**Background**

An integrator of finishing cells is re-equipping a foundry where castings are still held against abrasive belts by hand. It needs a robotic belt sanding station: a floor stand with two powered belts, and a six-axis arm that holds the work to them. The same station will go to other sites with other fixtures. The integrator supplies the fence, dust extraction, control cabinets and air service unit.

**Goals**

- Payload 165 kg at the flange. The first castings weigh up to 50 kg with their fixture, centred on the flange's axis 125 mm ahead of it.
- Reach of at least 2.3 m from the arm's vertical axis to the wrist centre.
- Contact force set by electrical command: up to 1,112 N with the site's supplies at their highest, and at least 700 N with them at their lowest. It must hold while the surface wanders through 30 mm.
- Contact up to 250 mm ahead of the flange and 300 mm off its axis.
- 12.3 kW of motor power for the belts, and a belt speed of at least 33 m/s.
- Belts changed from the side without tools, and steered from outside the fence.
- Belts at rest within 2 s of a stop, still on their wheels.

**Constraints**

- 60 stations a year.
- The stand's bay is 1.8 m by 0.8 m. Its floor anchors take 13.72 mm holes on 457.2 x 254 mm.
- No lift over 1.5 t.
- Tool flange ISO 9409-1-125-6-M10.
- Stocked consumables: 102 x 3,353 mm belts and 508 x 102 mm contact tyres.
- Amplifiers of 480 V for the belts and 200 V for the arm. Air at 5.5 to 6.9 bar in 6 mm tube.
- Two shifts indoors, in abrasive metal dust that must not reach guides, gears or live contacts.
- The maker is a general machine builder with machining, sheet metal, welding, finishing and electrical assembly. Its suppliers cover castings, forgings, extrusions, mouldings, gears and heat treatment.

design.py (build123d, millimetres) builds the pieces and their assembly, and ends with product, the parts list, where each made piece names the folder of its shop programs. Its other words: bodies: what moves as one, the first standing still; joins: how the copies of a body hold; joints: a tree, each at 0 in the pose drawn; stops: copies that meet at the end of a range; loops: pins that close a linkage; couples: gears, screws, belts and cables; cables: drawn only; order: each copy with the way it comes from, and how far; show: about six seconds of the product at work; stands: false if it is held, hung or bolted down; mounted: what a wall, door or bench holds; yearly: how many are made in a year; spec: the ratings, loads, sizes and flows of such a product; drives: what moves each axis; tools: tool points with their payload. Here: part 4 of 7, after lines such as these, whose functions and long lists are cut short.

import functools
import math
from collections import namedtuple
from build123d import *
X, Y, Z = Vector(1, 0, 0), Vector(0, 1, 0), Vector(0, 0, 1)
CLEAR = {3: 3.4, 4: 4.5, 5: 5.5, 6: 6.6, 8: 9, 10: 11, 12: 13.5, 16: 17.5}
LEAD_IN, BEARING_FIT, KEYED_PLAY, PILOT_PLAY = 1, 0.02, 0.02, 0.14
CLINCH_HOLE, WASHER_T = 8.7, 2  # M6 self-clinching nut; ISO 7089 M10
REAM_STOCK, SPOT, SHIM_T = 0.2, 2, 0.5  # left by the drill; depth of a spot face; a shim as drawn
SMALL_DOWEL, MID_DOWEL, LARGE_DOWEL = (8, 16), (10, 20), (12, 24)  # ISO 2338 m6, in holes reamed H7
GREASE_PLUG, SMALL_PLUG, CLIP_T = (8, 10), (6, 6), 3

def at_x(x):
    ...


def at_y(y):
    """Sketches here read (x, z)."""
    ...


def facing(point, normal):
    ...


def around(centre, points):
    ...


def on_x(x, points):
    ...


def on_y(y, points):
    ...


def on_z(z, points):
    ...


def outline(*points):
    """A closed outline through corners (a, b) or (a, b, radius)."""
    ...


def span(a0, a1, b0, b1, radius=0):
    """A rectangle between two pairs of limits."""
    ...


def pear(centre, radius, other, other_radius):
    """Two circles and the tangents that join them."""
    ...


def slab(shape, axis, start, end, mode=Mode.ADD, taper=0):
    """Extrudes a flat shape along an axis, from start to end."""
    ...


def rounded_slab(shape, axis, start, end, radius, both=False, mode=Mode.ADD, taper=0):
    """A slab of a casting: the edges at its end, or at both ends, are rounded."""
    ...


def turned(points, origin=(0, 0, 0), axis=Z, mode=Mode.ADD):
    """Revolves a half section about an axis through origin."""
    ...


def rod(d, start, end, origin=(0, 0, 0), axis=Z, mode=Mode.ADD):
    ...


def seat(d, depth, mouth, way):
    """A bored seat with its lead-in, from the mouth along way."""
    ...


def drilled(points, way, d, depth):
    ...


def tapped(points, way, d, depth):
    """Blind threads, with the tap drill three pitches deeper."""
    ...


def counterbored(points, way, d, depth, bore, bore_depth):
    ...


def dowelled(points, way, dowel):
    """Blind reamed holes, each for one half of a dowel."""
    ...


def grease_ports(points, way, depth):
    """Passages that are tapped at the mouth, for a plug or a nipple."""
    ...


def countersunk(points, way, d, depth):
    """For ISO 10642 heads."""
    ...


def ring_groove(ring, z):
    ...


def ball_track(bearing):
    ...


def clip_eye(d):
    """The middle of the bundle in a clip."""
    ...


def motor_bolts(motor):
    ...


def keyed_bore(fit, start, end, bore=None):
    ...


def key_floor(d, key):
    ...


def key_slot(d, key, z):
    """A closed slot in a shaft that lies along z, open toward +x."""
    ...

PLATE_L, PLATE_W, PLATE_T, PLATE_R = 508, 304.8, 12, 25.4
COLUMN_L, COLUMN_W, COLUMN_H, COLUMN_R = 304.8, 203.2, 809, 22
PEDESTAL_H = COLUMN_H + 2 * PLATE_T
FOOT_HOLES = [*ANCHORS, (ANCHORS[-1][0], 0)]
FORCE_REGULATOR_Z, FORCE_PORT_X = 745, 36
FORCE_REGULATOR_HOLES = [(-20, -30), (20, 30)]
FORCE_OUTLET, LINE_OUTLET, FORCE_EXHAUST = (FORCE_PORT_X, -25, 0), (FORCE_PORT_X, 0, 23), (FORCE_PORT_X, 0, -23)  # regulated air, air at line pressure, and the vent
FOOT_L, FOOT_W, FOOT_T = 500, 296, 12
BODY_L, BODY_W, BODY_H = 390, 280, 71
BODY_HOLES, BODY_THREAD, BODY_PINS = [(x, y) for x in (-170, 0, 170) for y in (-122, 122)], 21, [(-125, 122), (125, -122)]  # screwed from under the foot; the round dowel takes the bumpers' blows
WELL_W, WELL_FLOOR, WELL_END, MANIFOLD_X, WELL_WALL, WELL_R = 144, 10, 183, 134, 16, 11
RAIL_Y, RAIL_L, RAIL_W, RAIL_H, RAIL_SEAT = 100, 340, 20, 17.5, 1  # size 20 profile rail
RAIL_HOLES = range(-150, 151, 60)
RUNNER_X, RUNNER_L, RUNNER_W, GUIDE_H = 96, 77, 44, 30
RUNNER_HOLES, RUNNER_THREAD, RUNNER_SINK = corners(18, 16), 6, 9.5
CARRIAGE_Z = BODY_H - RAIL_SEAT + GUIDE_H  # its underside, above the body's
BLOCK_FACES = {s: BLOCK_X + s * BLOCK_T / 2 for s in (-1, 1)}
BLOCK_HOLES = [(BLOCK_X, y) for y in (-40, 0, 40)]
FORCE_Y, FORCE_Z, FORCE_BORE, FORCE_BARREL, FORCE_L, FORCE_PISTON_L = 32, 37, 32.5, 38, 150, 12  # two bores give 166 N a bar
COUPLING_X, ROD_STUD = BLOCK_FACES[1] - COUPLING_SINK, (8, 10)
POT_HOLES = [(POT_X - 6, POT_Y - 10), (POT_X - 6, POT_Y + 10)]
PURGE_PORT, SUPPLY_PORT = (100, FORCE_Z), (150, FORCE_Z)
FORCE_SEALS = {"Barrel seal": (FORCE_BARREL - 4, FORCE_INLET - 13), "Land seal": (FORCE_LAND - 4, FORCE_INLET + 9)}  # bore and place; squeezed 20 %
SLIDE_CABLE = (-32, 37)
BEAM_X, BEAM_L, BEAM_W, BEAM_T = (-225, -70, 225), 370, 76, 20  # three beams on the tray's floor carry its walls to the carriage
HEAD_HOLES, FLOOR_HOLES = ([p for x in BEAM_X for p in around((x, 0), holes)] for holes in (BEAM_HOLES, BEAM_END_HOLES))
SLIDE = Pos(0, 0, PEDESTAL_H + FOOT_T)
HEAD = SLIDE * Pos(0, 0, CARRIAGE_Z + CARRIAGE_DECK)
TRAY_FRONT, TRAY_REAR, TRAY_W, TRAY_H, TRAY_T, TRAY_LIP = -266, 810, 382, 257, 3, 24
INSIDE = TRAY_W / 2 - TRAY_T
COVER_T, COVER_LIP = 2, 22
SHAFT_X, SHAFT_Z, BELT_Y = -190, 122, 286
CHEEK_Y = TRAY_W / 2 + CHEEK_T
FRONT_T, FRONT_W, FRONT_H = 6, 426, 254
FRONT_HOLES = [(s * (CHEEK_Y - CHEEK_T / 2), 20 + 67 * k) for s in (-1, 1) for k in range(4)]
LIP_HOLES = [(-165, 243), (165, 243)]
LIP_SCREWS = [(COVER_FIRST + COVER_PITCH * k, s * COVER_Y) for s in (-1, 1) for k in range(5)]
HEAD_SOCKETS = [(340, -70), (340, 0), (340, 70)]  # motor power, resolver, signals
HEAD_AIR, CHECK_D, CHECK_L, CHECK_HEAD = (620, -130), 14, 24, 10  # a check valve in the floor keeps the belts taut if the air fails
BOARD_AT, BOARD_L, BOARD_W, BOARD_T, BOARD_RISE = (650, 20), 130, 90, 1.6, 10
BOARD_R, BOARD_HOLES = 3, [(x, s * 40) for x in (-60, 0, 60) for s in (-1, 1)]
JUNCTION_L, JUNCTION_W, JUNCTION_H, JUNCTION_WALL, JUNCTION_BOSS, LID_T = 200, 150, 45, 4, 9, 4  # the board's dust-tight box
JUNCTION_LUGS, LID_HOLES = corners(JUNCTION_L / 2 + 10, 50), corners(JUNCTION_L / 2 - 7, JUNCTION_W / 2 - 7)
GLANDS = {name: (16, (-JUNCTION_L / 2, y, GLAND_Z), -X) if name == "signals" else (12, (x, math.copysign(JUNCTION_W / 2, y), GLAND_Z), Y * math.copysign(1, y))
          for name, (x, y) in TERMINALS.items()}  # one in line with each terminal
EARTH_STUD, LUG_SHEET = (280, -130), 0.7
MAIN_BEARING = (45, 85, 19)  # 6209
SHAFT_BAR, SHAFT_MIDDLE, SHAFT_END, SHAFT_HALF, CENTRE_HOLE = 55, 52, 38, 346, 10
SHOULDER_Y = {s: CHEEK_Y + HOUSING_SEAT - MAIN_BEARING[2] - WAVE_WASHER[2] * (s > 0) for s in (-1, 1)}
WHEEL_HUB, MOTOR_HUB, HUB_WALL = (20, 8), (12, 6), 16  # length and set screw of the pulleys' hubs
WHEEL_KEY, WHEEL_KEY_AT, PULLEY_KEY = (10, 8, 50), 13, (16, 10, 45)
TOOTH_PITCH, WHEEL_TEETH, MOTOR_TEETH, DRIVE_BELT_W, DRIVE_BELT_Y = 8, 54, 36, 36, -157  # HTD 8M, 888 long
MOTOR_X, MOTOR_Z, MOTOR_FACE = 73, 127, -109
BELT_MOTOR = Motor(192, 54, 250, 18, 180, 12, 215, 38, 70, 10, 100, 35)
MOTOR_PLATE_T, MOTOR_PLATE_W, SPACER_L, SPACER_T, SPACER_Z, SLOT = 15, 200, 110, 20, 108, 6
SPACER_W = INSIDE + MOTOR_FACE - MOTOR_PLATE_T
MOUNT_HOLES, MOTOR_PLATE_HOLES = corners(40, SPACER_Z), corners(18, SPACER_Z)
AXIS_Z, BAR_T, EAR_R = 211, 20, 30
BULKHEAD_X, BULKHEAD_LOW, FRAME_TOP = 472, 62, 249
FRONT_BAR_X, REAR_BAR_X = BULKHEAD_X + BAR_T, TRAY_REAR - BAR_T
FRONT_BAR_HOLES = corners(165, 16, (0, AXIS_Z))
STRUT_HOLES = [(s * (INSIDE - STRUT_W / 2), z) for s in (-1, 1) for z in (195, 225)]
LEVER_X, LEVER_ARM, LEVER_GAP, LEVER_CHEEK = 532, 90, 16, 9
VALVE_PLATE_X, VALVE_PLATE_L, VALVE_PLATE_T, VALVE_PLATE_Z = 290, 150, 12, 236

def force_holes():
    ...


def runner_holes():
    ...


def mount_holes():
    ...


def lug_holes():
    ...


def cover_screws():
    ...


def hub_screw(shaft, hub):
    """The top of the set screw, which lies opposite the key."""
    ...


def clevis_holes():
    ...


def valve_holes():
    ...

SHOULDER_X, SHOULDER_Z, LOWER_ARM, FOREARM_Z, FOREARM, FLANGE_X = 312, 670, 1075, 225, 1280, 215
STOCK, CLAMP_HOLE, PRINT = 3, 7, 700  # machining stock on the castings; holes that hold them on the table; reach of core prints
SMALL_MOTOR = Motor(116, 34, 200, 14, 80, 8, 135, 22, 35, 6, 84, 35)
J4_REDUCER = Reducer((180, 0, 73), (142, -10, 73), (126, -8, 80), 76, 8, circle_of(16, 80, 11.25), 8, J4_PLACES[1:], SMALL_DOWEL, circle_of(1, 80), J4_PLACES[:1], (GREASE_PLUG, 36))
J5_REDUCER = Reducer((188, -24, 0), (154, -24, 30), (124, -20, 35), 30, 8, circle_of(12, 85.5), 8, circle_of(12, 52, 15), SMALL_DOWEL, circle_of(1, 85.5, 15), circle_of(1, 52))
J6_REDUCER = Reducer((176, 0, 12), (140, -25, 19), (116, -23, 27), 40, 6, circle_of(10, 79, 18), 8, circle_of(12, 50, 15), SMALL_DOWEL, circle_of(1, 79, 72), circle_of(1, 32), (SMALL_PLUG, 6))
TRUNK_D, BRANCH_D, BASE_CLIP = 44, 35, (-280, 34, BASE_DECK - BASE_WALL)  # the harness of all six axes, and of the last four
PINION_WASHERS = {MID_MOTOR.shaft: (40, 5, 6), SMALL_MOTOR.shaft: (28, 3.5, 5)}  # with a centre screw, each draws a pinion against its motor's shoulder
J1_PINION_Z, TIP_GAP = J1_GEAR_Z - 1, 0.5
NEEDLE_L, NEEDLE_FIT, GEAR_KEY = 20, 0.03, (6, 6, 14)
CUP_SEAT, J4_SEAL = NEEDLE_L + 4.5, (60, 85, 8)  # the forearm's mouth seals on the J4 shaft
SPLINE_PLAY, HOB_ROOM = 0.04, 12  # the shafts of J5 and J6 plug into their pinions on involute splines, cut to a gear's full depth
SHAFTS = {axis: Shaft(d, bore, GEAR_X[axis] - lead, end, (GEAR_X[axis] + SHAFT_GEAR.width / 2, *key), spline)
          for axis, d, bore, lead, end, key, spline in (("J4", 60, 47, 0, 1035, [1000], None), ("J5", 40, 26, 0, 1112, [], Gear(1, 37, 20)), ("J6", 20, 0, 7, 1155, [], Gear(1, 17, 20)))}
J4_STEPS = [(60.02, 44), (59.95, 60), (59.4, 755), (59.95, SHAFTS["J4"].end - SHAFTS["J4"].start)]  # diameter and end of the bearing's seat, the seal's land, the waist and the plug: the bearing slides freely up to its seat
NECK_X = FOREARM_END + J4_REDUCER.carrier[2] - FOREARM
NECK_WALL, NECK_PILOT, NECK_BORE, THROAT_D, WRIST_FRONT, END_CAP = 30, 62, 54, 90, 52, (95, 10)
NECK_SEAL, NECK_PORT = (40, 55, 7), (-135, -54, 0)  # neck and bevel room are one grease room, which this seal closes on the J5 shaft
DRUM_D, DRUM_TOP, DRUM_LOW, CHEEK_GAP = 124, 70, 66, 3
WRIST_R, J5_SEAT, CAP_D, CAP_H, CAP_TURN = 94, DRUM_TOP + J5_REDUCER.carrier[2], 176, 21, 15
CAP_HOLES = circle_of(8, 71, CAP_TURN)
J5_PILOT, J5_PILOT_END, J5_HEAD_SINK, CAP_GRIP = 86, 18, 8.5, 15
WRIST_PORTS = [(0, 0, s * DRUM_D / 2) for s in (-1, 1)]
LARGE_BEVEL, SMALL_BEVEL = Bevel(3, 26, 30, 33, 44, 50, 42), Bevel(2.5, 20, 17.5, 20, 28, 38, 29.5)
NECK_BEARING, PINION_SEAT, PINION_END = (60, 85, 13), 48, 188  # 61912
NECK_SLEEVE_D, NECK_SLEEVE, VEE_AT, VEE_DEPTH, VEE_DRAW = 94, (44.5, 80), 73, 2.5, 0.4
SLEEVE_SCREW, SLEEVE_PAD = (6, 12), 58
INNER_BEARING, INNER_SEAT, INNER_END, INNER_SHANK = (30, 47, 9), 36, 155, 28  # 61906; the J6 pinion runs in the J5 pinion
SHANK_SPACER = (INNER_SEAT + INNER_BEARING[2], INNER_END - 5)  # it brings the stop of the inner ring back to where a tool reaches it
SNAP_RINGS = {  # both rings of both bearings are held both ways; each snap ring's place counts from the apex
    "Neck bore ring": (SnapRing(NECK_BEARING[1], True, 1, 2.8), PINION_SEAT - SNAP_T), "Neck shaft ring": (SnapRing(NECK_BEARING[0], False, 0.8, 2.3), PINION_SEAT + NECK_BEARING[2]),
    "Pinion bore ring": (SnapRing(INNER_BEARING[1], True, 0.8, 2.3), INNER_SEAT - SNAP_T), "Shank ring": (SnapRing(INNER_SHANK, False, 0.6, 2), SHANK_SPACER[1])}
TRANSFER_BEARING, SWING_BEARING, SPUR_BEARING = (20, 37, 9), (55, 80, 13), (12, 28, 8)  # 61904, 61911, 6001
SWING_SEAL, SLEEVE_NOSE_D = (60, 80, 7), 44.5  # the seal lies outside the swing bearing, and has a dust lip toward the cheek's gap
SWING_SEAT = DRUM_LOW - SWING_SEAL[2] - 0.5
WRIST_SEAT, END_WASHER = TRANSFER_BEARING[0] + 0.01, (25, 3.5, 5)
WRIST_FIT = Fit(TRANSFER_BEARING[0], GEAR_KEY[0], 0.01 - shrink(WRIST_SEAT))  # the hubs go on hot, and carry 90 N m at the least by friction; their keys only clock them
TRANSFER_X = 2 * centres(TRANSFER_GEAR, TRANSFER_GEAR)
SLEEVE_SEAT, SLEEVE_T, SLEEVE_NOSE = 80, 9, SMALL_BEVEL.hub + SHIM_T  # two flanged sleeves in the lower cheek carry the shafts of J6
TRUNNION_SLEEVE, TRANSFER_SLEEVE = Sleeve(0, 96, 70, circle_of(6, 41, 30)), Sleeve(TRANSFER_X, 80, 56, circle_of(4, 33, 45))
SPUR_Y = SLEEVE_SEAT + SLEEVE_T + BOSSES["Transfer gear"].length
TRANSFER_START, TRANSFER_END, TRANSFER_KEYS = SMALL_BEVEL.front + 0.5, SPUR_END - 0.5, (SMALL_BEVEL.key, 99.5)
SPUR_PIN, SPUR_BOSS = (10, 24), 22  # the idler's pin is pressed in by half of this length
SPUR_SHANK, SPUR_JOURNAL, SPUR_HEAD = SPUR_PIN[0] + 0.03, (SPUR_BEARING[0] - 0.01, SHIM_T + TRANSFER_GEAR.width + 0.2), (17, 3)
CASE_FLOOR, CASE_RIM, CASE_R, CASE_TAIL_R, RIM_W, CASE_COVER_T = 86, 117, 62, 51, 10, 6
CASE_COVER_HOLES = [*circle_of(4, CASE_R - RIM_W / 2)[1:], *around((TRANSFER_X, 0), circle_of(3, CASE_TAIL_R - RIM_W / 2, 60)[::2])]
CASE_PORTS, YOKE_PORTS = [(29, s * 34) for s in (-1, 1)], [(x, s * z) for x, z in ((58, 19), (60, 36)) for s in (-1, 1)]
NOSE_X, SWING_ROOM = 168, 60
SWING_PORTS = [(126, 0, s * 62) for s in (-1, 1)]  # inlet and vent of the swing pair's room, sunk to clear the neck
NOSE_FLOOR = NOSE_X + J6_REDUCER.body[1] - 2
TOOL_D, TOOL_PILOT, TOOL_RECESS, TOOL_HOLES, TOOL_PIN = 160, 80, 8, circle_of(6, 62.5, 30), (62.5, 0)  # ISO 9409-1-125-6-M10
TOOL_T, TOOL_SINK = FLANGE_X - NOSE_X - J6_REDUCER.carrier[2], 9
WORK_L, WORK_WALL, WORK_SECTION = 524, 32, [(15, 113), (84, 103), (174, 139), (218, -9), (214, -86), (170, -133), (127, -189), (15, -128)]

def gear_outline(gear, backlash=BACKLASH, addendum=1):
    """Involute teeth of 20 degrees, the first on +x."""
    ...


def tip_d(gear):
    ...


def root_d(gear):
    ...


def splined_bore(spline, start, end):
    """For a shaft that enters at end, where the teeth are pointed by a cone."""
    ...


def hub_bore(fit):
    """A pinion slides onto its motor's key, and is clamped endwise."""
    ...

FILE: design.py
def shaft_steps(shaft):
    """Diameter and end of each ground length."""
    return [(shaft.d, shaft.end - shaft.start - shaft.spline.width - HOB_ROOM)] if shaft.spline else J4_STEPS


def make_drive_shaft(shaft):
    """A tube, with a seat for a seal and a needle cup in each end, or a rod; its far end plugs into the wrist."""
    bore, length, steps, spline = shaft.bore, shaft.end - shaft.start, shaft_steps(shaft), shaft.spline
    outside = [(d, z) for (d, end), start in zip(steps, [0, *[end for d, end in steps]]) for z in (start, end)]
    with BuildPart() as part:
        turned([(0, 0), (*outside[0], 0.5), *outside[1:-1], (*outside[-1], 0.5), (0, outside[-1][1])])
        if spline:
            rod(root_d(spline), steps[-1][1], length - spline.width)
            extrude(Pos(0, 0, length) * gear_outline(spline, SPLINE_PLAY), amount=spline.width, dir=-Z)
            turned([(tip_d(spline) - 2, length), (tip_d(spline) + 2, length), (tip_d(spline) + 2, length - 2)], mode=Mode.SUBTRACT)
        if bore:
            turned([(0, 0), (bore, 0), (bore, CUP_SEAT), (bore - 0.6, CUP_SEAT), (bore - 0.6, length - CUP_SEAT), (bore, length - CUP_SEAT), (bore, length), (0, length)], mode=Mode.SUBTRACT)
        for x in shaft.keys:
            key_slot(shaft.d, GEAR_KEY, x - shaft.start)
    return part.part


def make_j4_shaft():
    return make_drive_shaft(SHAFTS["J4"])


def make_j5_shaft():
    return make_drive_shaft(SHAFTS["J5"])


def make_j6_shaft():
    return make_drive_shaft(SHAFTS["J6"])


@functools.cache
def wrist_housing_skin():
    with BuildPart() as skin:
        back, top, low = NECK_X - STOCK, DRUM_TOP + STOCK, -DRUM_LOW - STOCK
        turned([(0, back - 5), (NECK_PILOT + 2 * STOCK, back - 5), (NECK_PILOT + 2 * STOCK, back), (136, back), (136, -184, -20), (108, -158, -40), (108, WRIST_FRONT, -2), (0, WRIST_FRONT)], axis=X)
        turned([(0, low), (DRUM_D, low), (DRUM_D, top), (0, top)], axis=Y)
        rounded_slab(span(-VEE_AT - 10, -50, -9, 9, 5), Y, -SLEEVE_PAD, SLEEVE_PAD, 2, both=True)
    return skin.part


@functools.cache
def wrist_housing_core():
    floor, throat, mouth = NECK_X + NECK_WALL + STOCK, THROAT_D - 2 * STOCK, NECK_SEAL[1] - 2 * STOCK
    with BuildPart() as core:
        turned([(0, -PRINT), (mouth, -PRINT), (mouth, -PINION_END - 8), (NECK_BORE, -PINION_END - 4), (NECK_BORE, floor), (throat, floor, -2), (throat, PRINT), (0, PRINT)], axis=X)
        turned([(0, -PRINT), (SWING_BEARING[1] - 2 * STOCK, -PRINT), (SWING_BEARING[1] - 2 * STOCK, 0), (J5_PILOT - 2 * STOCK, 0), (J5_PILOT - 2 * STOCK, PRINT), (0, PRINT)], axis=Y)
    return core.part


def wrist_bore():
    """From the front: the end cap's seat, which the sleeve passes freely, the sleeve's seat, the throat, and the face for the screws of the J4 carrier."""
    cap, mouth, shoulder, floor = END_CAP[0], -NECK_SLEEVE[0], -NECK_SLEEVE[1] - SHIM_T, NECK_X + NECK_WALL
    return [(cap + 2 * LEAD_IN, DRUM_D / 2), (cap + 2 * LEAD_IN, WRIST_FRONT), (cap, WRIST_FRONT - LEAD_IN), (cap, mouth), (NECK_SLEEVE_D, mouth - 2), (NECK_SLEEVE_D, shoulder),
            (THROAT_D, shoulder), (THROAT_D, floor), (NECK_BORE - 2, floor)]


def make_wrist_housing():
    with BuildPart() as housing:
        add(wrist_housing_skin())
        add(wrist_housing_core(), mode=Mode.SUBTRACT)
        turned([(0, NECK_X - 20), (140, NECK_X - 20), (140, NECK_X), (NECK_PILOT - 0.04, NECK_X), (NECK_PILOT - 0.04, NECK_X - 5), (0, NECK_X - 5)], axis=X, mode=Mode.SUBTRACT)
        turned([(0, DRUM_D / 2), *wrist_bore(), (0, NECK_X + NECK_WALL)], axis=X, mode=Mode.SUBTRACT)
        drilled(on_x(NECK_X, J4_REDUCER.outs), X, CLEAR[J4_REDUCER.out], NECK_WALL)
        dowelled(on_x(NECK_X, J4_REDUCER.carrier_pins), X, J4_REDUCER.dowel)
        rod(DRUM_D + 2, DRUM_TOP, DRUM_TOP + STOCK, axis=Y, mode=Mode.SUBTRACT)
        rod(DRUM_D + 2, -DRUM_LOW, -DRUM_LOW - STOCK, axis=Y, mode=Mode.SUBTRACT)
        seat(J5_PILOT, DRUM_TOP - J5_PILOT_END, (0, DRUM_TOP, 0), -Y)
        tapped(on_y(DRUM_TOP, J5_REDUCER.outs), -Y, J5_REDUCER.out, 17)
        dowelled(on_y(DRUM_TOP, J5_REDUCER.carrier_pins), -Y, J5_REDUCER.dowel)
        seat(SWING_BEARING[1] - BEARING_FIT, DRUM_LOW - SWING_SEAT + SWING_BEARING[2], (0, -DRUM_LOW, 0), Y)
        seat(NECK_SEAL[1], NECK_SEAL[2] + LEAD_IN, (NECK_X - 5, 0, 0), X)
        drilled([NECK_PORT], Y, SMALL_PLUG[0], 15)
        for s in (-1, 1):
            drilled([(-VEE_AT - VEE_DRAW, s * SLEEVE_PAD, 0)], Y * -s, SLEEVE_SCREW[0], 15)
        for mouth in WRIST_PORTS:
            drilled([mouth], -Vector(mouth).normalized(), GREASE_PLUG[0], 20)
    return housing.part


def make_end_cap():
    """A steel cup in a thin rubber skin, with the press allowance of DIN 3760; its open side looks along -z."""
    d, width = END_CAP
    with BuildPart() as cap:
        turned([(0, 0), (d + 0.2, 0, 0.5), (d + 0.2, -width, 1), (d - 5, -width), (d - 5, -2.5), (0, -2.5)])
    return cap.part


def transfer_case_plan(inset=0):
    return pear((0, 0), CASE_R - inset, (TRANSFER_X, 0), CASE_TAIL_R - inset)


@functools.cache
def yoke_skin():
    top, low = DRUM_TOP + CHEEK_GAP, -DRUM_LOW - CHEEK_GAP
    with BuildPart() as skin:
        slab(pear((0, 0), WRIST_R - 1, (105, 0), 60), Y, top, J5_SEAT - 2)
        slab(outline((80, J5_SEAT), (NOSE_X, J5_SEAT), (NOSE_X, 84)), Z, -WRIST_R, WRIST_R, Mode.SUBTRACT)
        turned([(0, top), (2 * WRIST_R, top, -4), (2 * WRIST_R, J5_SEAT + STOCK), (0, J5_SEAT + STOCK)], axis=Y)
        loft([at_y(low) * pear((0, 0), 84, (105, 0), 60), at_y(4 - CASE_RIM) * transfer_case_plan()])
        slab(transfer_case_plan(), Y, 4 - CASE_RIM, -CASE_RIM - STOCK)
        slab(outline((80, -12, 10), (111, -56, 8), (150, -36), (150, 36), (111, 56, 8), (80, 12, 10)), Y, low, top)  # a wedge, to clear the neck at full swing
        turned([(0, 102), (80, 102), (176, 136, -8), (176, NOSE_X + STOCK), (0, NOSE_X + STOCK)], axis=X)
        slab(transfer_case_plan(RIM_W), Y, -CASE_FLOOR, -150, Mode.SUBTRACT)
        rod(SPUR_BOSS - 4, -CASE_FLOOR, -SPUR_Y - SPOT, (TRANSFER_X / 2, 0, 0), Y)
        rod(J5_REDUCER.body[0] - 2 * STOCK, 0, 150, axis=Y, mode=Mode.SUBTRACT)
        rod(TRUNNION_SLEEVE.pilot - 2 * STOCK, 0, -150, axis=Y, mode=Mode.SUBTRACT)
        for x, y, z in SWING_PORTS:
            slab(span(x - 20, x + 9, -9, 9, 5), Z, z, 2 * z, Mode.SUBTRACT)
    return skin.part


@functools.cache
def yoke_core():
    half, pilot = SWING_ROOM / 2, TRANSFER_SLEEVE.pilot - 2 * STOCK
    with BuildPart() as core:
        turned([(0, TRANSFER_X - 2), (SWING_ROOM + 6, TRANSFER_X - 2), (SWING_ROOM + 6, NOSE_FLOOR), (J6_REDUCER.body[0] - 2 * STOCK, NOSE_FLOOR), (J6_REDUCER.body[0] - 2 * STOCK, PRINT), (0, PRINT)], axis=X)
        turned([(0, -PRINT), (pilot, -PRINT), (pilot, -half), (SWING_ROOM, -half, -1.5), (SWING_ROOM, half, -1.5), (0, half)], (TRANSFER_X, 0, 0), Y)
    return core.part


def make_wrist_yoke():
    spur_face = (TRANSFER_X / 2, SHIM_T - SPUR_Y, 0)
    with BuildPart() as yoke:
        add(yoke_skin())
        add(yoke_core(), mode=Mode.SUBTRACT)
        rod(2 * WRIST_R + 2, J5_SEAT, J5_SEAT + STOCK, axis=Y, mode=Mode.SUBTRACT)
        seat(J5_REDUCER.body[0], J5_SEAT - DRUM_TOP, (0, J5_SEAT, 0), -Y)
        tapped(on_y(J5_SEAT, J5_REDUCER.bolts), -Y, J5_REDUCER.bolt, 17)
        dowelled(on_y(J5_SEAT, J5_REDUCER.case_pins), -Y, J5_REDUCER.dowel)
        split(bisect_by=at_y(-CASE_RIM), keep=Keep.BOTTOM)
        for sleeve, end in ((TRUNNION_SLEEVE, DRUM_LOW), (TRANSFER_SLEEVE, SWING_ROOM / 2 - 2)):
            rod(sleeve.flange + 1, -SLEEVE_SEAT, -CASE_RIM, (sleeve.x, 0, 0), Y, Mode.SUBTRACT)
            seat(sleeve.pilot, SLEEVE_SEAT - end, (sleeve.x, -SLEEVE_SEAT, 0), Y)
        drilled(on_y(-SLEEVE_SEAT, TRUNNION_SLEEVE.holes), Y, 5, SLEEVE_SEAT - DRUM_LOW)
        tapped(on_y(-SLEEVE_SEAT, around((TRANSFER_X, 0), TRANSFER_SLEEVE.holes)), Y, 5, 9)
        drilled([spur_face], -Y, SPUR_BOSS, 10)
        dowelled([spur_face], Y, SPUR_PIN)
        tapped(on_y(-CASE_RIM, CASE_COVER_HOLES), Y, 5, 12)
        drilled(on_y(-CASE_FLOOR, YOKE_PORTS), Y, GREASE_PLUG[0], CASE_FLOOR - DRUM_LOW)
        for mouth in SWING_PORTS:
            grease_ports([mouth], Z * -math.copysign(1, mouth[2]), 40)
        split(bisect_by=at_x(NOSE_X), keep=Keep.BOTTOM)
        seat(J6_REDUCER.body[0], -J6_REDUCER.body[1] + 1, (NOSE_X, 0, 0), -X)
        tapped(on_x(NOSE_X, J6_REDUCER.bolts), -X, J6_REDUCER.bolt, 15)
        dowelled(on_x(NOSE_X, J6_REDUCER.case_pins), -X, J6_REDUCER.dowel)
    return yoke.part


def make_wrist_cap():
    """The stepped cap on the J5 reducer's case."""
    pilot = J5_REDUCER.carrier[0]
    with BuildPart() as cap:
        turned([(pilot - 4, -2), (pilot, -2, 0.5), (pilot, 0), (CAP_D, 0, 0.5), (CAP_D, 10, 1), (162, 10), (162, CAP_H, 2), (GREASE_PLUG[0], CAP_H), (GREASE_PLUG[0], 10), (pilot - 4, 10)])
        counterbored(on_z(CAP_H, CAP_HOLES), -Z, 5, CAP_H, 10, CAP_H - CAP_GRIP)
    return cap.part


def make_transfer_cover():
    with BuildPart() as cover:
        slab(transfer_case_plan(), Z, 0, CASE_COVER_T)
        drilled(on_z(0, CASE_COVER_HOLES), Z, CLEAR[5], CASE_COVER_T)
        drilled(on_z(0, CASE_PORTS), Z, GREASE_PLUG[0], CASE_COVER_T)
    return cover.part


def make_end_washer(d, thickness, screw):
    with BuildPart() as washer:
        rod(d, 0, thickness)
        countersunk([(0, 0, thickness)], -Z, screw, thickness)
    return washer.part


def bevel_rim(bevel):
    """From the front face to the back, with the apex on the origin; the teeth are drawn as their pitch cone."""
    heel = bevel.module * bevel.teeth / 2
    return [(2 * (2 * bevel.toe - bevel.front), bevel.front), (2 * bevel.toe - 0.6, bevel.toe), (2 * heel - 0.6, heel), (2 * (2 * heel - bevel.back), bevel.back)]


def make_bevel_wheel(bevel):
    """It goes on hot, and an end washer draws it against its shim."""
    with BuildPart() as wheel:
        turned([(0, bevel.front), *bevel_rim(bevel), (34, bevel.back), (34, bevel.hub - 2), (28, bevel.hub - 1), (28, bevel.hub), (0, bevel.hub)])
        keyed_bore(WRIST_FIT, 0, bevel.hub, hub_bore(WRIST_FIT))
    return wheel.part


def bevel_pinion(bevel, bearing, shoulder, journal_end, shank, end, axis):
    """Its long shank slides onto the spline of a shaft in the forearm."""
    journal, collar = bearing[0] + 0.01, ball_track(bearing) - 0.2
    turned([(0, bevel.front), *bevel_rim(bevel), (collar, bevel.back), (collar, shoulder), (journal, shoulder), (journal, journal_end, 0.5), (shank, journal_end), (shank, end, 1), (0, end)])
    splined_bore(SHAFTS[axis].spline, FOREARM - SHAFTS[axis].end - 2, end)


def make_j5_bevel_pinion():
    """Hollow, for the J6 pinion and its bearing."""
    outside, floor, (ring, z) = INNER_BEARING[1] - BEARING_FIT, INNER_SEAT + INNER_BEARING[2], SNAP_RINGS["Neck shaft ring"]
    with BuildPart() as pinion:
        bevel_pinion(LARGE_BEVEL, NECK_BEARING, PINION_SEAT, z + 5, 50, PINION_END, "J5")
        ring_groove(ring, z)
        seat(outside, floor - LARGE_BEVEL.front, (0, 0, LARGE_BEVEL.front), Z)
        ring_groove(*SNAP_RINGS["Pinion bore ring"])
        rod(outside - 5, 0, floor + 2, mode=Mode.SUBTRACT)
        rod(36, 0, FOREARM - SHAFTS["J5"].end - 2, mode=Mode.SUBTRACT)
    return pinion.part


def make_j6_bevel_pinion():
    with BuildPart() as pinion:
        bevel_pinion(SMALL_BEVEL, INNER_BEARING, INNER_SEAT - SHIM_T, SHANK_SPACER[0] - 0.2, INNER_SHANK, INNER_END, "J6")
        ring_groove(*SNAP_RINGS["Shank ring"])
    return pinion.part


def make_shank_spacer():
    bore, length = INNER_SHANK + 0.2, SHANK_SPACER[1] - SHANK_SPACER[0]
    with BuildPart() as spacer:
        turned([(bore, 0), (34, 0, 0.5), (34, length, 0.5), (bore, length)])
    return spacer.part


def neck_sleeve_profile():
    (front, back), outside, bore, floor = NECK_SLEEVE, NECK_SLEEVE_D - 0.05, NECK_BEARING[1] + BEARING_FIT, PINION_SEAT + NECK_BEARING[2]
    return [(bore, front, 0.5), (outside, front, 0.5), (outside, back, 0.5), (bore - 7, back, 0.5), (bore - 7, floor), (bore, floor)]


def make_neck_sleeve():
    """z counts from the apex of the bevel gears."""
    with BuildPart() as sleeve:
        turned(neck_sleeve_profile())
        ring_groove(*SNAP_RINGS["Neck bore ring"])
        turned([(NECK_SLEEVE_D, VEE_AT - VEE_DEPTH), (NECK_SLEEVE_D, VEE_AT + VEE_DEPTH), (NECK_SLEEVE_D - 2 * VEE_DEPTH, VEE_AT)], mode=Mode.SUBTRACT)
    return sleeve.part


WRIST_SHAFT_L = TRANSFER_END - TRANSFER_START
WRIST_COLLAR = (SLEEVE_NOSE + TRANSFER_BEARING[2] - TRANSFER_START, SLEEVE_SEAT - TRANSFER_START)


def make_wrist_shaft():
    """The screw in each end draws a gear and a bearing against the collar."""
    with BuildPart() as shaft:
        turned([(0, 0), (WRIST_SEAT, 0, 0.5), (WRIST_SEAT, WRIST_COLLAR[0]), (25, WRIST_COLLAR[0]), (25, WRIST_COLLAR[1]), (WRIST_SEAT, WRIST_COLLAR[1]), (WRIST_SEAT, WRIST_SHAFT_L, 0.5), (0, WRIST_SHAFT_L)])
        for y in TRANSFER_KEYS:
            key_slot(WRIST_FIT.shaft, GEAR_KEY, y - TRANSFER_START)
        tapped([(0, 0, 0)], Z, 5, 14)
        tapped([(0, 0, WRIST_SHAFT_L)], -Z, 5, 14)
    return shaft.part


def make_sleeve(sleeve, outside):
    """z counts from its seat into the yoke; the two bearings slide in, and have 0.1 of end play."""
    bore, width, nose = TRANSFER_BEARING[1] + BEARING_FIT, TRANSFER_BEARING[2], SLEEVE_SEAT - SLEEVE_NOSE
    with BuildPart() as part:
        turned([(bore, -SLEEVE_T, 0.5), (sleeve.flange, -SLEEVE_T, 0.5), (sleeve.flange, 0, 0.5), (sleeve.pilot - 0.04, 0), (sleeve.pilot - 0.04, SLEEVE_T, 1), *outside, (SLEEVE_NOSE_D, nose, 0.5),
                (bore, nose, 0.5), (bore, nose - width - 0.05), (bore - 5, nose - width - 0.05), (bore - 5, 0.05), (bore, 0.05)])
        countersunk(on_z(-SLEEVE_T, sleeve.holes), Z, 5, SLEEVE_T)
    return part.part


TRUNNION_LAND = SLEEVE_SEAT - SWING_SEAT - 0.5
TRUNNION_JOURNAL = (SWING_BEARING[0] - BEARING_FIT, SLEEVE_SEAT - SWING_SEAT + SWING_BEARING[2] + 2)


def make_wrist_trunnion():
    """It also carries the yoke's lower cheek. It slides through the seal into the swing bearing, and floats there, since the reducer's bearings locate the yoke."""
    journal, end = TRUNNION_JOURNAL
    return make_sleeve(TRUNNION_SLEEVE, [(SWING_SEAL[0], SLEEVE_T), (SWING_SEAL[0], TRUNNION_LAND, 0.7), (journal, TRUNNION_LAND), (journal, end, 1), (SLEEVE_NOSE_D, end)])


def make_transfer_sleeve():
    return make_sleeve(TRANSFER_SLEEVE, [(SLEEVE_NOSE_D, SLEEVE_T)])


def make_idler_pin():
    """The origin is on its shoulder, which stops on the yoke; shim and bearings have 0.2 of end play under its head."""
    (journal, neck), (head, height), tip = SPUR_JOURNAL, SPUR_HEAD, -SPUR_PIN[1] / 2
    with BuildPart() as pin:
        turned([(0, tip), (SPUR_SHANK, tip, 0.5), (SPUR_SHANK, 0), (journal, 0), (journal, neck), (head, neck), (head, neck + height, 0.5), (0, neck + height)])
    return pin.part


def make_tool_flange():
    """The origin is on the tool face."""
    carrier, rim = J6_REDUCER.carrier[0], J6_REDUCER.body[0]
    with BuildPart() as flange:
        turned([(0, -TOOL_T), (carrier, -TOOL_T), (carrier, -TOOL_T - 3, 0.5), (rim, -TOOL_T - 3, 0.5), (rim, -TOOL_T + 2), (TOOL_D, -TOOL_T + 2, 1), (TOOL_D, 0, 1), (TOOL_PILOT, 0, 0.5), (TOOL_PILOT, -TOOL_RECESS), (0, -TOOL_RECESS)])
        counterbored(on_z(0, J6_REDUCER.outs), -Z, J6_REDUCER.out, TOOL_T, 14, TOOL_SINK)
        drilled(on_z(0, J6_REDUCER.carrier_pins), -Z, J6_REDUCER.dowel[0], TOOL_T)
        drilled(on_z(0, TOOL_HOLES), -Z, 10, TOOL_T + 3)
        dowelled(on_z(0, [TOOL_PIN]), -Z, MID_DOWEL)
    return flange.part


def make_workpiece():
    """The customer's finned casting; x leaves the flange, and z runs along the wheel shaft."""
    with BuildPart() as work:
        slab(outline(*WORK_SECTION), Z, -WORK_L / 2, WORK_L / 2)
        slab(outline((55, 70, 15), (155, 85, 15), (190, -70, 15), (125, -145, 15), (55, -100, 15)), Z, 15 - WORK_L / 2, WORK_L / 2 - 15, Mode.SUBTRACT)
        fins = Compound([Pos(0, 0, z) * extrude(outline((88, 96), (178, 132), (178, 150), (88, 150)), amount=14, mode=Mode.PRIVATE) for z in range(-245, 240, 34)])
        add(fins, mode=Mode.SUBTRACT)
        drilled([(WORK_SECTION[0][0] + 4, -3, WORK_L / 2)], -Z, 36, 14)
        turned([(0, -6), (TOOL_PILOT - 0.04, -6, 0.5), (TOOL_PILOT - 0.04, 0), (TOOL_D, 0), (TOOL_D, WORK_WALL), (0, WORK_WALL)], axis=X)
        counterbored(on_x(250, TOOL_HOLES), -X, 10, 250, 18, 250 - WORK_WALL)
        drilled(on_x(0, [TOOL_PIN]), X, MID_DOWEL[0] + KEYED_PLAY, MID_DOWEL[1] / 2 + 1)
    return work.part


# ================================================================ where each copy sits, and on which body
PLACES, SCREWS, MOTORS, KEYED, FITTINGS, CLIPS = {}, {}, {}, {}, {}, {}
DOWELS = {SMALL_DOWEL: "Small dowel", MID_DOWEL: "Mid dowel"}
DIAMOND_DOWELS = {SMALL_DOWEL: "Small diamond dowel", MID_DOWEL: "Mid diamond dowel", LARGE_DOWEL: "Large diamond dowel"}
ALONG_X, ALONG_Y = Plane.YZ.location, {1: Rot(-90, 0, 0), -1: Rot(90, 0, 0)}
HERE = Location()


def place(piece, body, *locations):
    PLACES.setdefault(piece, []).extend((body, at) for at in locations)


def screws(piece, size, body, frame, points, way):
    """Screws whose heads bear at the points, driven along way."""
    SCREWS[piece] = size
    place(piece, body, *[frame * facing(p, -way).location for p in points])


def unit(pieces, bodies, at):
    for piece, body in zip(pieces, bodies):
        place(piece, body, at)


def fitting(piece, host, *locations):
    """Small pieces that go into another before it is built in."""
    before = len(PLACES.get(piece, []))
    place(piece, PLACES[host][0][0], *locations)
    FITTINGS.setdefault(host, []).append([f"{piece}-{before + k + 1}" for k in range(len(locations))])


def dowels(host, dowel, frame, points, way):
    """Each is pressed in along way, by half of its length."""
    fitting(DOWELS[dowel], host, *[frame * facing(Vector(p) + way * dowel[1] / 2, -way).location for p in points])


def diamond_dowel(host, dowel, frame, point, way, centre):
    """A pilot or a round dowel at centre locates the joint. This one is relieved toward it, and only sets the joint's angle."""
    fitting(DIAMOND_DOWELS[dowel], host, frame * Plane(point, Vector(centre) - Vector(point), -way).location)


def dowel_pair(host, dowel, frame, points, way):
    """The first is round, the second a diamond."""
    dowels(host, dowel, frame, points[:1], way)
    diamond_dowel(host, dowel, frame, points[1], way, points[0])


def grease_plugs(host, points, way, piece="Grease plug"):
    fitting(piece, host, *[PLACES[host][0][1] * facing(p, -way).location for p in points])


def clip_on(host, piece, seat_at, normal, toward):
    """The bundle lies to one side of the screw."""
    at = PLACES[host][0][1] * Plane(seat_at, -toward, normal).location
    SCREWS["Clip screw"], CLIPS[seat_at] = (CAP, 6, 12), Vector(seat_at) + (toward * -clip_eye(CLIP_SIZES[piece])[0] + normal * clip_eye(CLIP_SIZES[piece])[2])
    fitting(piece, host, at)
    fitting("Clip screw", host, at * Pos(0, 0, CLIP_T - 0.5))


def end_washer(body, at):
    place("End washer", body, at)
    screws("End screw", (SUNK, 5, 16), body, at, [(0, 0, END_WASHER[1])], -Z)


def bevel_at(piece, bevel, body, at):
    """A bevel wheel with its shim, key and end washer; at is the apex."""
    place(piece, body, at)
    place("Wheel shim", body, at * Pos(0, 0, bevel.hub))
    place("Gear key", body, at * Pos(key_floor(WRIST_FIT.shaft, GEAR_KEY), 0, bevel.key))
    end_washer(body, at * facing((0, 0, bevel.front), -Z).location)


def motor_pieces(size):
    return [f"{size} motor {part}" for part in ("stator", "rotor", "brake", "encoder")]


def servo(size, motor, axis, body, at, spin=0, plugs=0):
    """spin turns the rotor's key, and plugs the frame."""
    stator, rotor, brake, encoder = motor_pieces(size)
    MOTORS[axis] = motor, body, at * Rot(0, 0, plugs)
    unit((stator, brake, encoder), [body] * 3, MOTORS[axis][2])
    place(rotor, f"{axis} rotor", at * Rot(0, 0, spin))
    screws(f"{axis} motor screw", (CAP, motor.bolt, 25 if motor is SMALL_MOTOR else 35), body, at, on_z(-motor.flange, motor_bolts(motor)), Z)


def reducer_pieces(axis):
    return [f"{axis} reducer {part}" for part in ("case", "carrier", "input")]


def rings(name):
    return [f"{name} inner ring", f"{name} outer ring"]


def earth_stud(body, at, sheet):
    """On bare metal; at lies on the sheet's inner face."""
    place("Clinch nut", body, at * facing((0, 0, -sheet), -Z).location)
    place("Earth lock washer", body, at)
    place("Earth lug", body, at * Pos(0, 0, LUG_SHEET))
    screws("Earth screw", (FLANGED, 6, 10), body, at, [(0, 0, 2 * LUG_SHEET)], -Z)


def pinion_at(piece, axis, at):
    """With the washer and the screw on the end of its motor's shaft."""
    (motor, on, face), body = MOTORS[axis], f"{axis} rotor"
    size, tip = "Small pinion" if motor is SMALL_MOTOR else "Pinion", face * Pos(0, 0, motor.shaft_length + TIP_GAP)
    d, thickness, screw = PINION_WASHERS[motor.shaft]
    place(piece, body, at)
    place(f"{size} washer", body, tip)
    screws(f"{size} screw", (SUNK, screw, 20), body, tip, [(0, 0, thickness)], -Z)


def gap_toward(angle, gear):
    """The turn that brings a tooth gap to that angle."""
    return Rot(0, 0, angle + 180 / gear.teeth)


CAP, SUNK, FLANGED = "ISO4762", "ISO10642", "DIN6921"
CLIP_SIZES = {"Trunk clip": TRUNK_D, "Branch clip": BRANCH_D}

# Pedestal and slide
place("Floor plate", "floor", HERE)
place("Column", "floor", Pos(0, 0, PLATE_T))
place("Top plate", "floor", Pos(0, 0, PEDESTAL_H - PLATE_T))
FORCE_REGULATOR = Pos(COLUMN_L / 2, 0, FORCE_REGULATOR_Z)
place("Force regulator", "floor", FORCE_REGULATOR)
place("Silencer", "floor", FORCE_REGULATOR * facing(FORCE_EXHAUST, -Z).location)
screws("Force regulator screw", (CAP, 5, 16), "floor", FORCE_REGULATOR, on_x(6, FORCE_REGULATOR_HOLES), -X)
place("Air elbow", "floor", FORCE_REGULATOR * Plane(FORCE_OUTLET, Z, -Y).location)
place("Air branch", "floor", FORCE_REGULATOR * Plane(LINE_OUTLET, X, Z).location)
for piece, (x, z) in (("Supply elbow", SUPPLY_PORT), ("Purge elbow", PURGE_PORT)):
    place(piece, "floor", SLIDE * Plane((x, -BODY_W / 2, z), (1, 0, -1), -Y).location)
place("Slide foot", "floor", Pos(0, 0, PEDESTAL_H))
screws("Foot screw", (CAP, 10, 25), "floor", SLIDE, on_z(0, FOOT_HOLES), -Z)
place("Slide body", "floor", SLIDE)
dowel_pair("Slide body", MID_DOWEL, SLIDE, on_z(0, BODY_PINS), Z)
screws("Body screw", (SUNK, 8, 30), "floor", SLIDE, on_z(-FOOT_T, BODY_HOLES), Z)
for s in (-1, 1):
    rail = SLIDE * Pos(0, s * RAIL_Y, BODY_H - RAIL_SEAT)
    place("Rail", "floor", rail)
    place("Runner", "head", rail * Pos(-RUNNER_X, 0, 0), rail * Pos(RUNNER_X, 0, 0))
    screws("Rail screw", (CAP, 5, 20), "floor", rail, [(x, 0, RAIL_H - 8.5) for x in RAIL_HOLES], -Z)
    cartridge = SLIDE * Pos(BODY_L / 2, s * FORCE_Y, FORCE_Z) * ALONG_X
    unit(("Force cylinder", "Force piston"), ("floor", "head"), cartridge)
    unit(("Coupling shell", "Coupling nut"), ("head", "head"), SLIDE * Pos(COUPLING_X, s * FORCE_Y, FORCE_Z) * ALONG_X)
    for seal, (bore, z) in FORCE_SEALS.items():
        place(seal, "floor", cartridge * Pos(0, 0, z))
    place("Bumper", "head", SLIDE * facing((BLOCK_FACES[s], 0, FORCE_Z), X * s).location)
screws("Cylinder screw", (CAP, 4, 16), "floor", SLIDE, on_x(BODY_L / 2 + 5, force_holes()), -X)
place("Drive block", "head", SLIDE)
unit(("Potentiometer", "Wiper"), ("floor", "head"), SLIDE)

screws("Potentiometer screw", (CAP, 4, 12), "floor", SLIDE, on_z(WELL_FLOOR + 3, POT_HOLES), -Z)
place("Sensor socket", "floor", SLIDE * facing((-BODY_L / 2, *SLIDE_CABLE), -X).location)
place("Carriage", "head", SLIDE * Pos(0, 0, CARRIAGE_Z))
screws("Runner screw", (CAP, 5, 20), "head", HEAD, on_z(-RUNNER_SINK, runner_holes()), -Z)
screws("Block screw", (CAP, 8, 30), "head", HEAD, on_z(-9, BLOCK_HOLES), -Z)

# Head and wheel drive
WHEEL_AXIS, BELT_MOTOR_AT = HEAD * Pos(SHAFT_X, 0, SHAFT_Z), HEAD * Pos(MOTOR_X, MOTOR_FACE, MOTOR_Z)
place("Tray", "head", HEAD)
place("Floor beam", "head", *[HEAD * Pos(x, 0, TRAY_T) for x in BEAM_X])
place("Tray washer", "head", *[HEAD * Pos(p) for p in on_z(TRAY_T + BEAM_T, HEAD_HOLES)])
screws("Tray screw", (CAP, 10, 45), "head", HEAD, on_z(TRAY_T + BEAM_T + WASHER_T, HEAD_HOLES), -Z)
screws("Beam screw", (FLANGED, 8, 20), "head", HEAD, on_z(0, FLOOR_HOLES), Z)
place("Wheel shaft", "wheels", WHEEL_AXIS * ALONG_Y[1])
for name, body, frame, shaft, hub in (("Wheel", "wheels", WHEEL_AXIS, SHAFT_MIDDLE, WHEEL_HUB), ("Motor", "belt rotor", HEAD * Pos(MOTOR_X, 0, MOTOR_Z), BELT_MOTOR.shaft, MOTOR_HUB)):
    pulley = frame * Pos(0, DRIVE_BELT_Y, 0) * ALONG_Y[1]
    place(f"{name} pulley", body, pulley)
    place(f"{name} pulley screw", body, pulley * facing(hub_screw(shaft, hub), -X).location)
place("Pulley key", "wheels", WHEEL_AXIS * Pos(key_floor(SHAFT_MIDDLE, PULLEY_KEY), DRIVE_BELT_Y, 0) * ALONG_Y[1])
place("Motor plate", "head", BELT_MOTOR_AT)
place("Motor spacer", "head", *[HEAD * Pos(MOTOR_X, SPACER_W / 2 - INSIDE, MOTOR_Z + s * SPACER_Z) for s in (-1, 1)])
screws("Spacer screw", (CAP, 10, 35), "head", BELT_MOTOR_AT, on_y(0, MOTOR_PLATE_HOLES), -Y)
unit(("Belt motor stator", "Belt motor rotor", "Belt motor resolver"), ("head", "belt rotor", "head"), BELT_MOTOR_AT * ALONG_Y[-1])
screws("Belt motor screw", (CAP, 12, 35), "head", BELT_MOTOR_AT, on_y(BELT_MOTOR.flange, motor_bolts(BELT_MOTOR)), -Y)
place("Drive belt", "head", HEAD * Pos(0, DRIVE_BELT_Y, 0))
screws("Mount screw", (CAP, 10, 45), "head", HEAD, on_y(-CHEEK_Y - WASHER_T, mount_holes()), Y)
screws("Slot screw", (CAP, 10, 35), "head", HEAD, on_y(CHEEK_Y + WASHER_T, mount_holes()), -Y)
place("Slot washer", "head", *[HEAD * facing(p, Y * s).location for s in (-1, 1) for p in on_y(s * CHEEK_Y, mount_holes())])
place("Wave washer", "head", WHEEL_AXIS * Pos(0, SHOULDER_Y[1] + MAIN_BEARING[2], 0) * ALONG_Y[1])
place("Slot nut", "head", *[HEAD * facing(p, -Y).location for p in on_y(INSIDE, mount_holes())])
place("Front plate", "head", HEAD * Pos(TRAY_FRONT, 0, 0))
screws("Front screw", (FLANGED, 6, 16), "head", HEAD, on_x(TRAY_FRONT - FRONT_T, FRONT_HOLES), X)
place("Top cover", "head", HEAD * Pos(0, 0, TRAY_H))
screws("Cover screw", (FLANGED, 6, 10), "head", HEAD, on_z(TRAY_H + COVER_T, cover_screws()), -Z)
screws("Cover screw", (FLANGED, 6, 10), "head", HEAD, on_x(TRAY_FRONT - FRONT_T - COVER_T, LIP_HOLES), X)
place("Bulkhead", "head", HEAD * Pos(BULKHEAD_X, 0, 0))
place("Front bar", "head", HEAD * Pos(FRONT_BAR_X, 0, 0))
screws("Front bar screw", (CAP, 8, 35), "head", HEAD, on_x(FRONT_BAR_X + BAR_T, FRONT_BAR_HOLES), -X)
place("Rear bar", "head", HEAD * Pos(REAR_BAR_X, 0, 0))
screws("Rear bar screw", (SUNK, 6, 35), "head", HEAD, on_x(TRAY_REAR, STRUT_HOLES), -X)
place("Clevis block", "head", HEAD * Pos(FRONT_BAR_X, 0, AXIS_Z - LEVER_ARM))
screws("Clevis screw", (CAP, 6, 35), "head", HEAD, on_x(BULKHEAD_X, clevis_holes()), X)
place("Valve plate", "head", HEAD * Pos(0, 0, VALVE_PLATE_Z))
screws("Valve screw", (CAP, 4, 20), "head", HEAD, on_z(VALVE_PLATE_Z + VALVE_PLATE_T, valve_holes()), -Z)
for piece, p in zip(("Power socket", "Resolver socket", "Signal socket"), on_z(0, HEAD_SOCKETS)):
    place(piece, "head", HEAD * facing(p, -Z).location)
place("Power socket nut", "head", HEAD * Pos(*HEAD_SOCKETS[0], TRAY_T))
place("Socket nut", "head", *[HEAD * Pos(p) for p in on_z(TRAY_T, HEAD_SOCKETS[1:])])
place("Power backshell", "head", HEAD * Pos(*HEAD_SOCKETS[0], 0))
place("Socket backshell", "head", *[HEAD * Pos(p) for p in on_z(0, HEAD_SOCKETS[1:])])
place("Check valve", "head", HEAD * facing((*HEAD_AIR, 0), -Z).location)
place("Check valve nut", "head", HEAD * Pos(*HEAD_AIR, TRAY_T))
place("Clinch nut", "head", *[HEAD * facing(p, -Z).location for p in (*on_z(TRAY_H - TRAY_T, LIP_SCREWS), *on_z(0, lug_holes()))])
earth_stud("head", HEAD * Pos(*EARTH_STUD, TRAY_T), TRAY_T)
JUNCTION = HEAD * Pos(*BOARD_AT, TRAY_T)
BOARD = JUNCTION * Pos(0, 0, JUNCTION_BOSS + BOARD_RISE)
place("Junction box", "head", JUNCTION)
screws("Box screw", (FLANGED, 6, 12), "head", JUNCTION, on_z(3, JUNCTION_LUGS), -Z)
place("Junction lid", "head", JUNCTION * Pos(0, 0, JUNCTION_H))
screws("Lid screw", (CAP, 4, 12), "head", JUNCTION, on_z(JUNCTION_H + LID_T, LID_HOLES), -Z)
for d, mouth, way in GLANDS.values():
    place("Signal gland" if d == 16 else "Gland", "head", JUNCTION * facing(mouth, way).location)
place("Junction board", "head", BOARD)
place("Board spacer", "head", *[JUNCTION * Pos(p) for p in on_z(JUNCTION_BOSS, BOARD_HOLES)])
screws("Board screw", (CAP, 3, 6), "head", BOARD, on_z(BOARD_T, BOARD_HOLES), -Z)
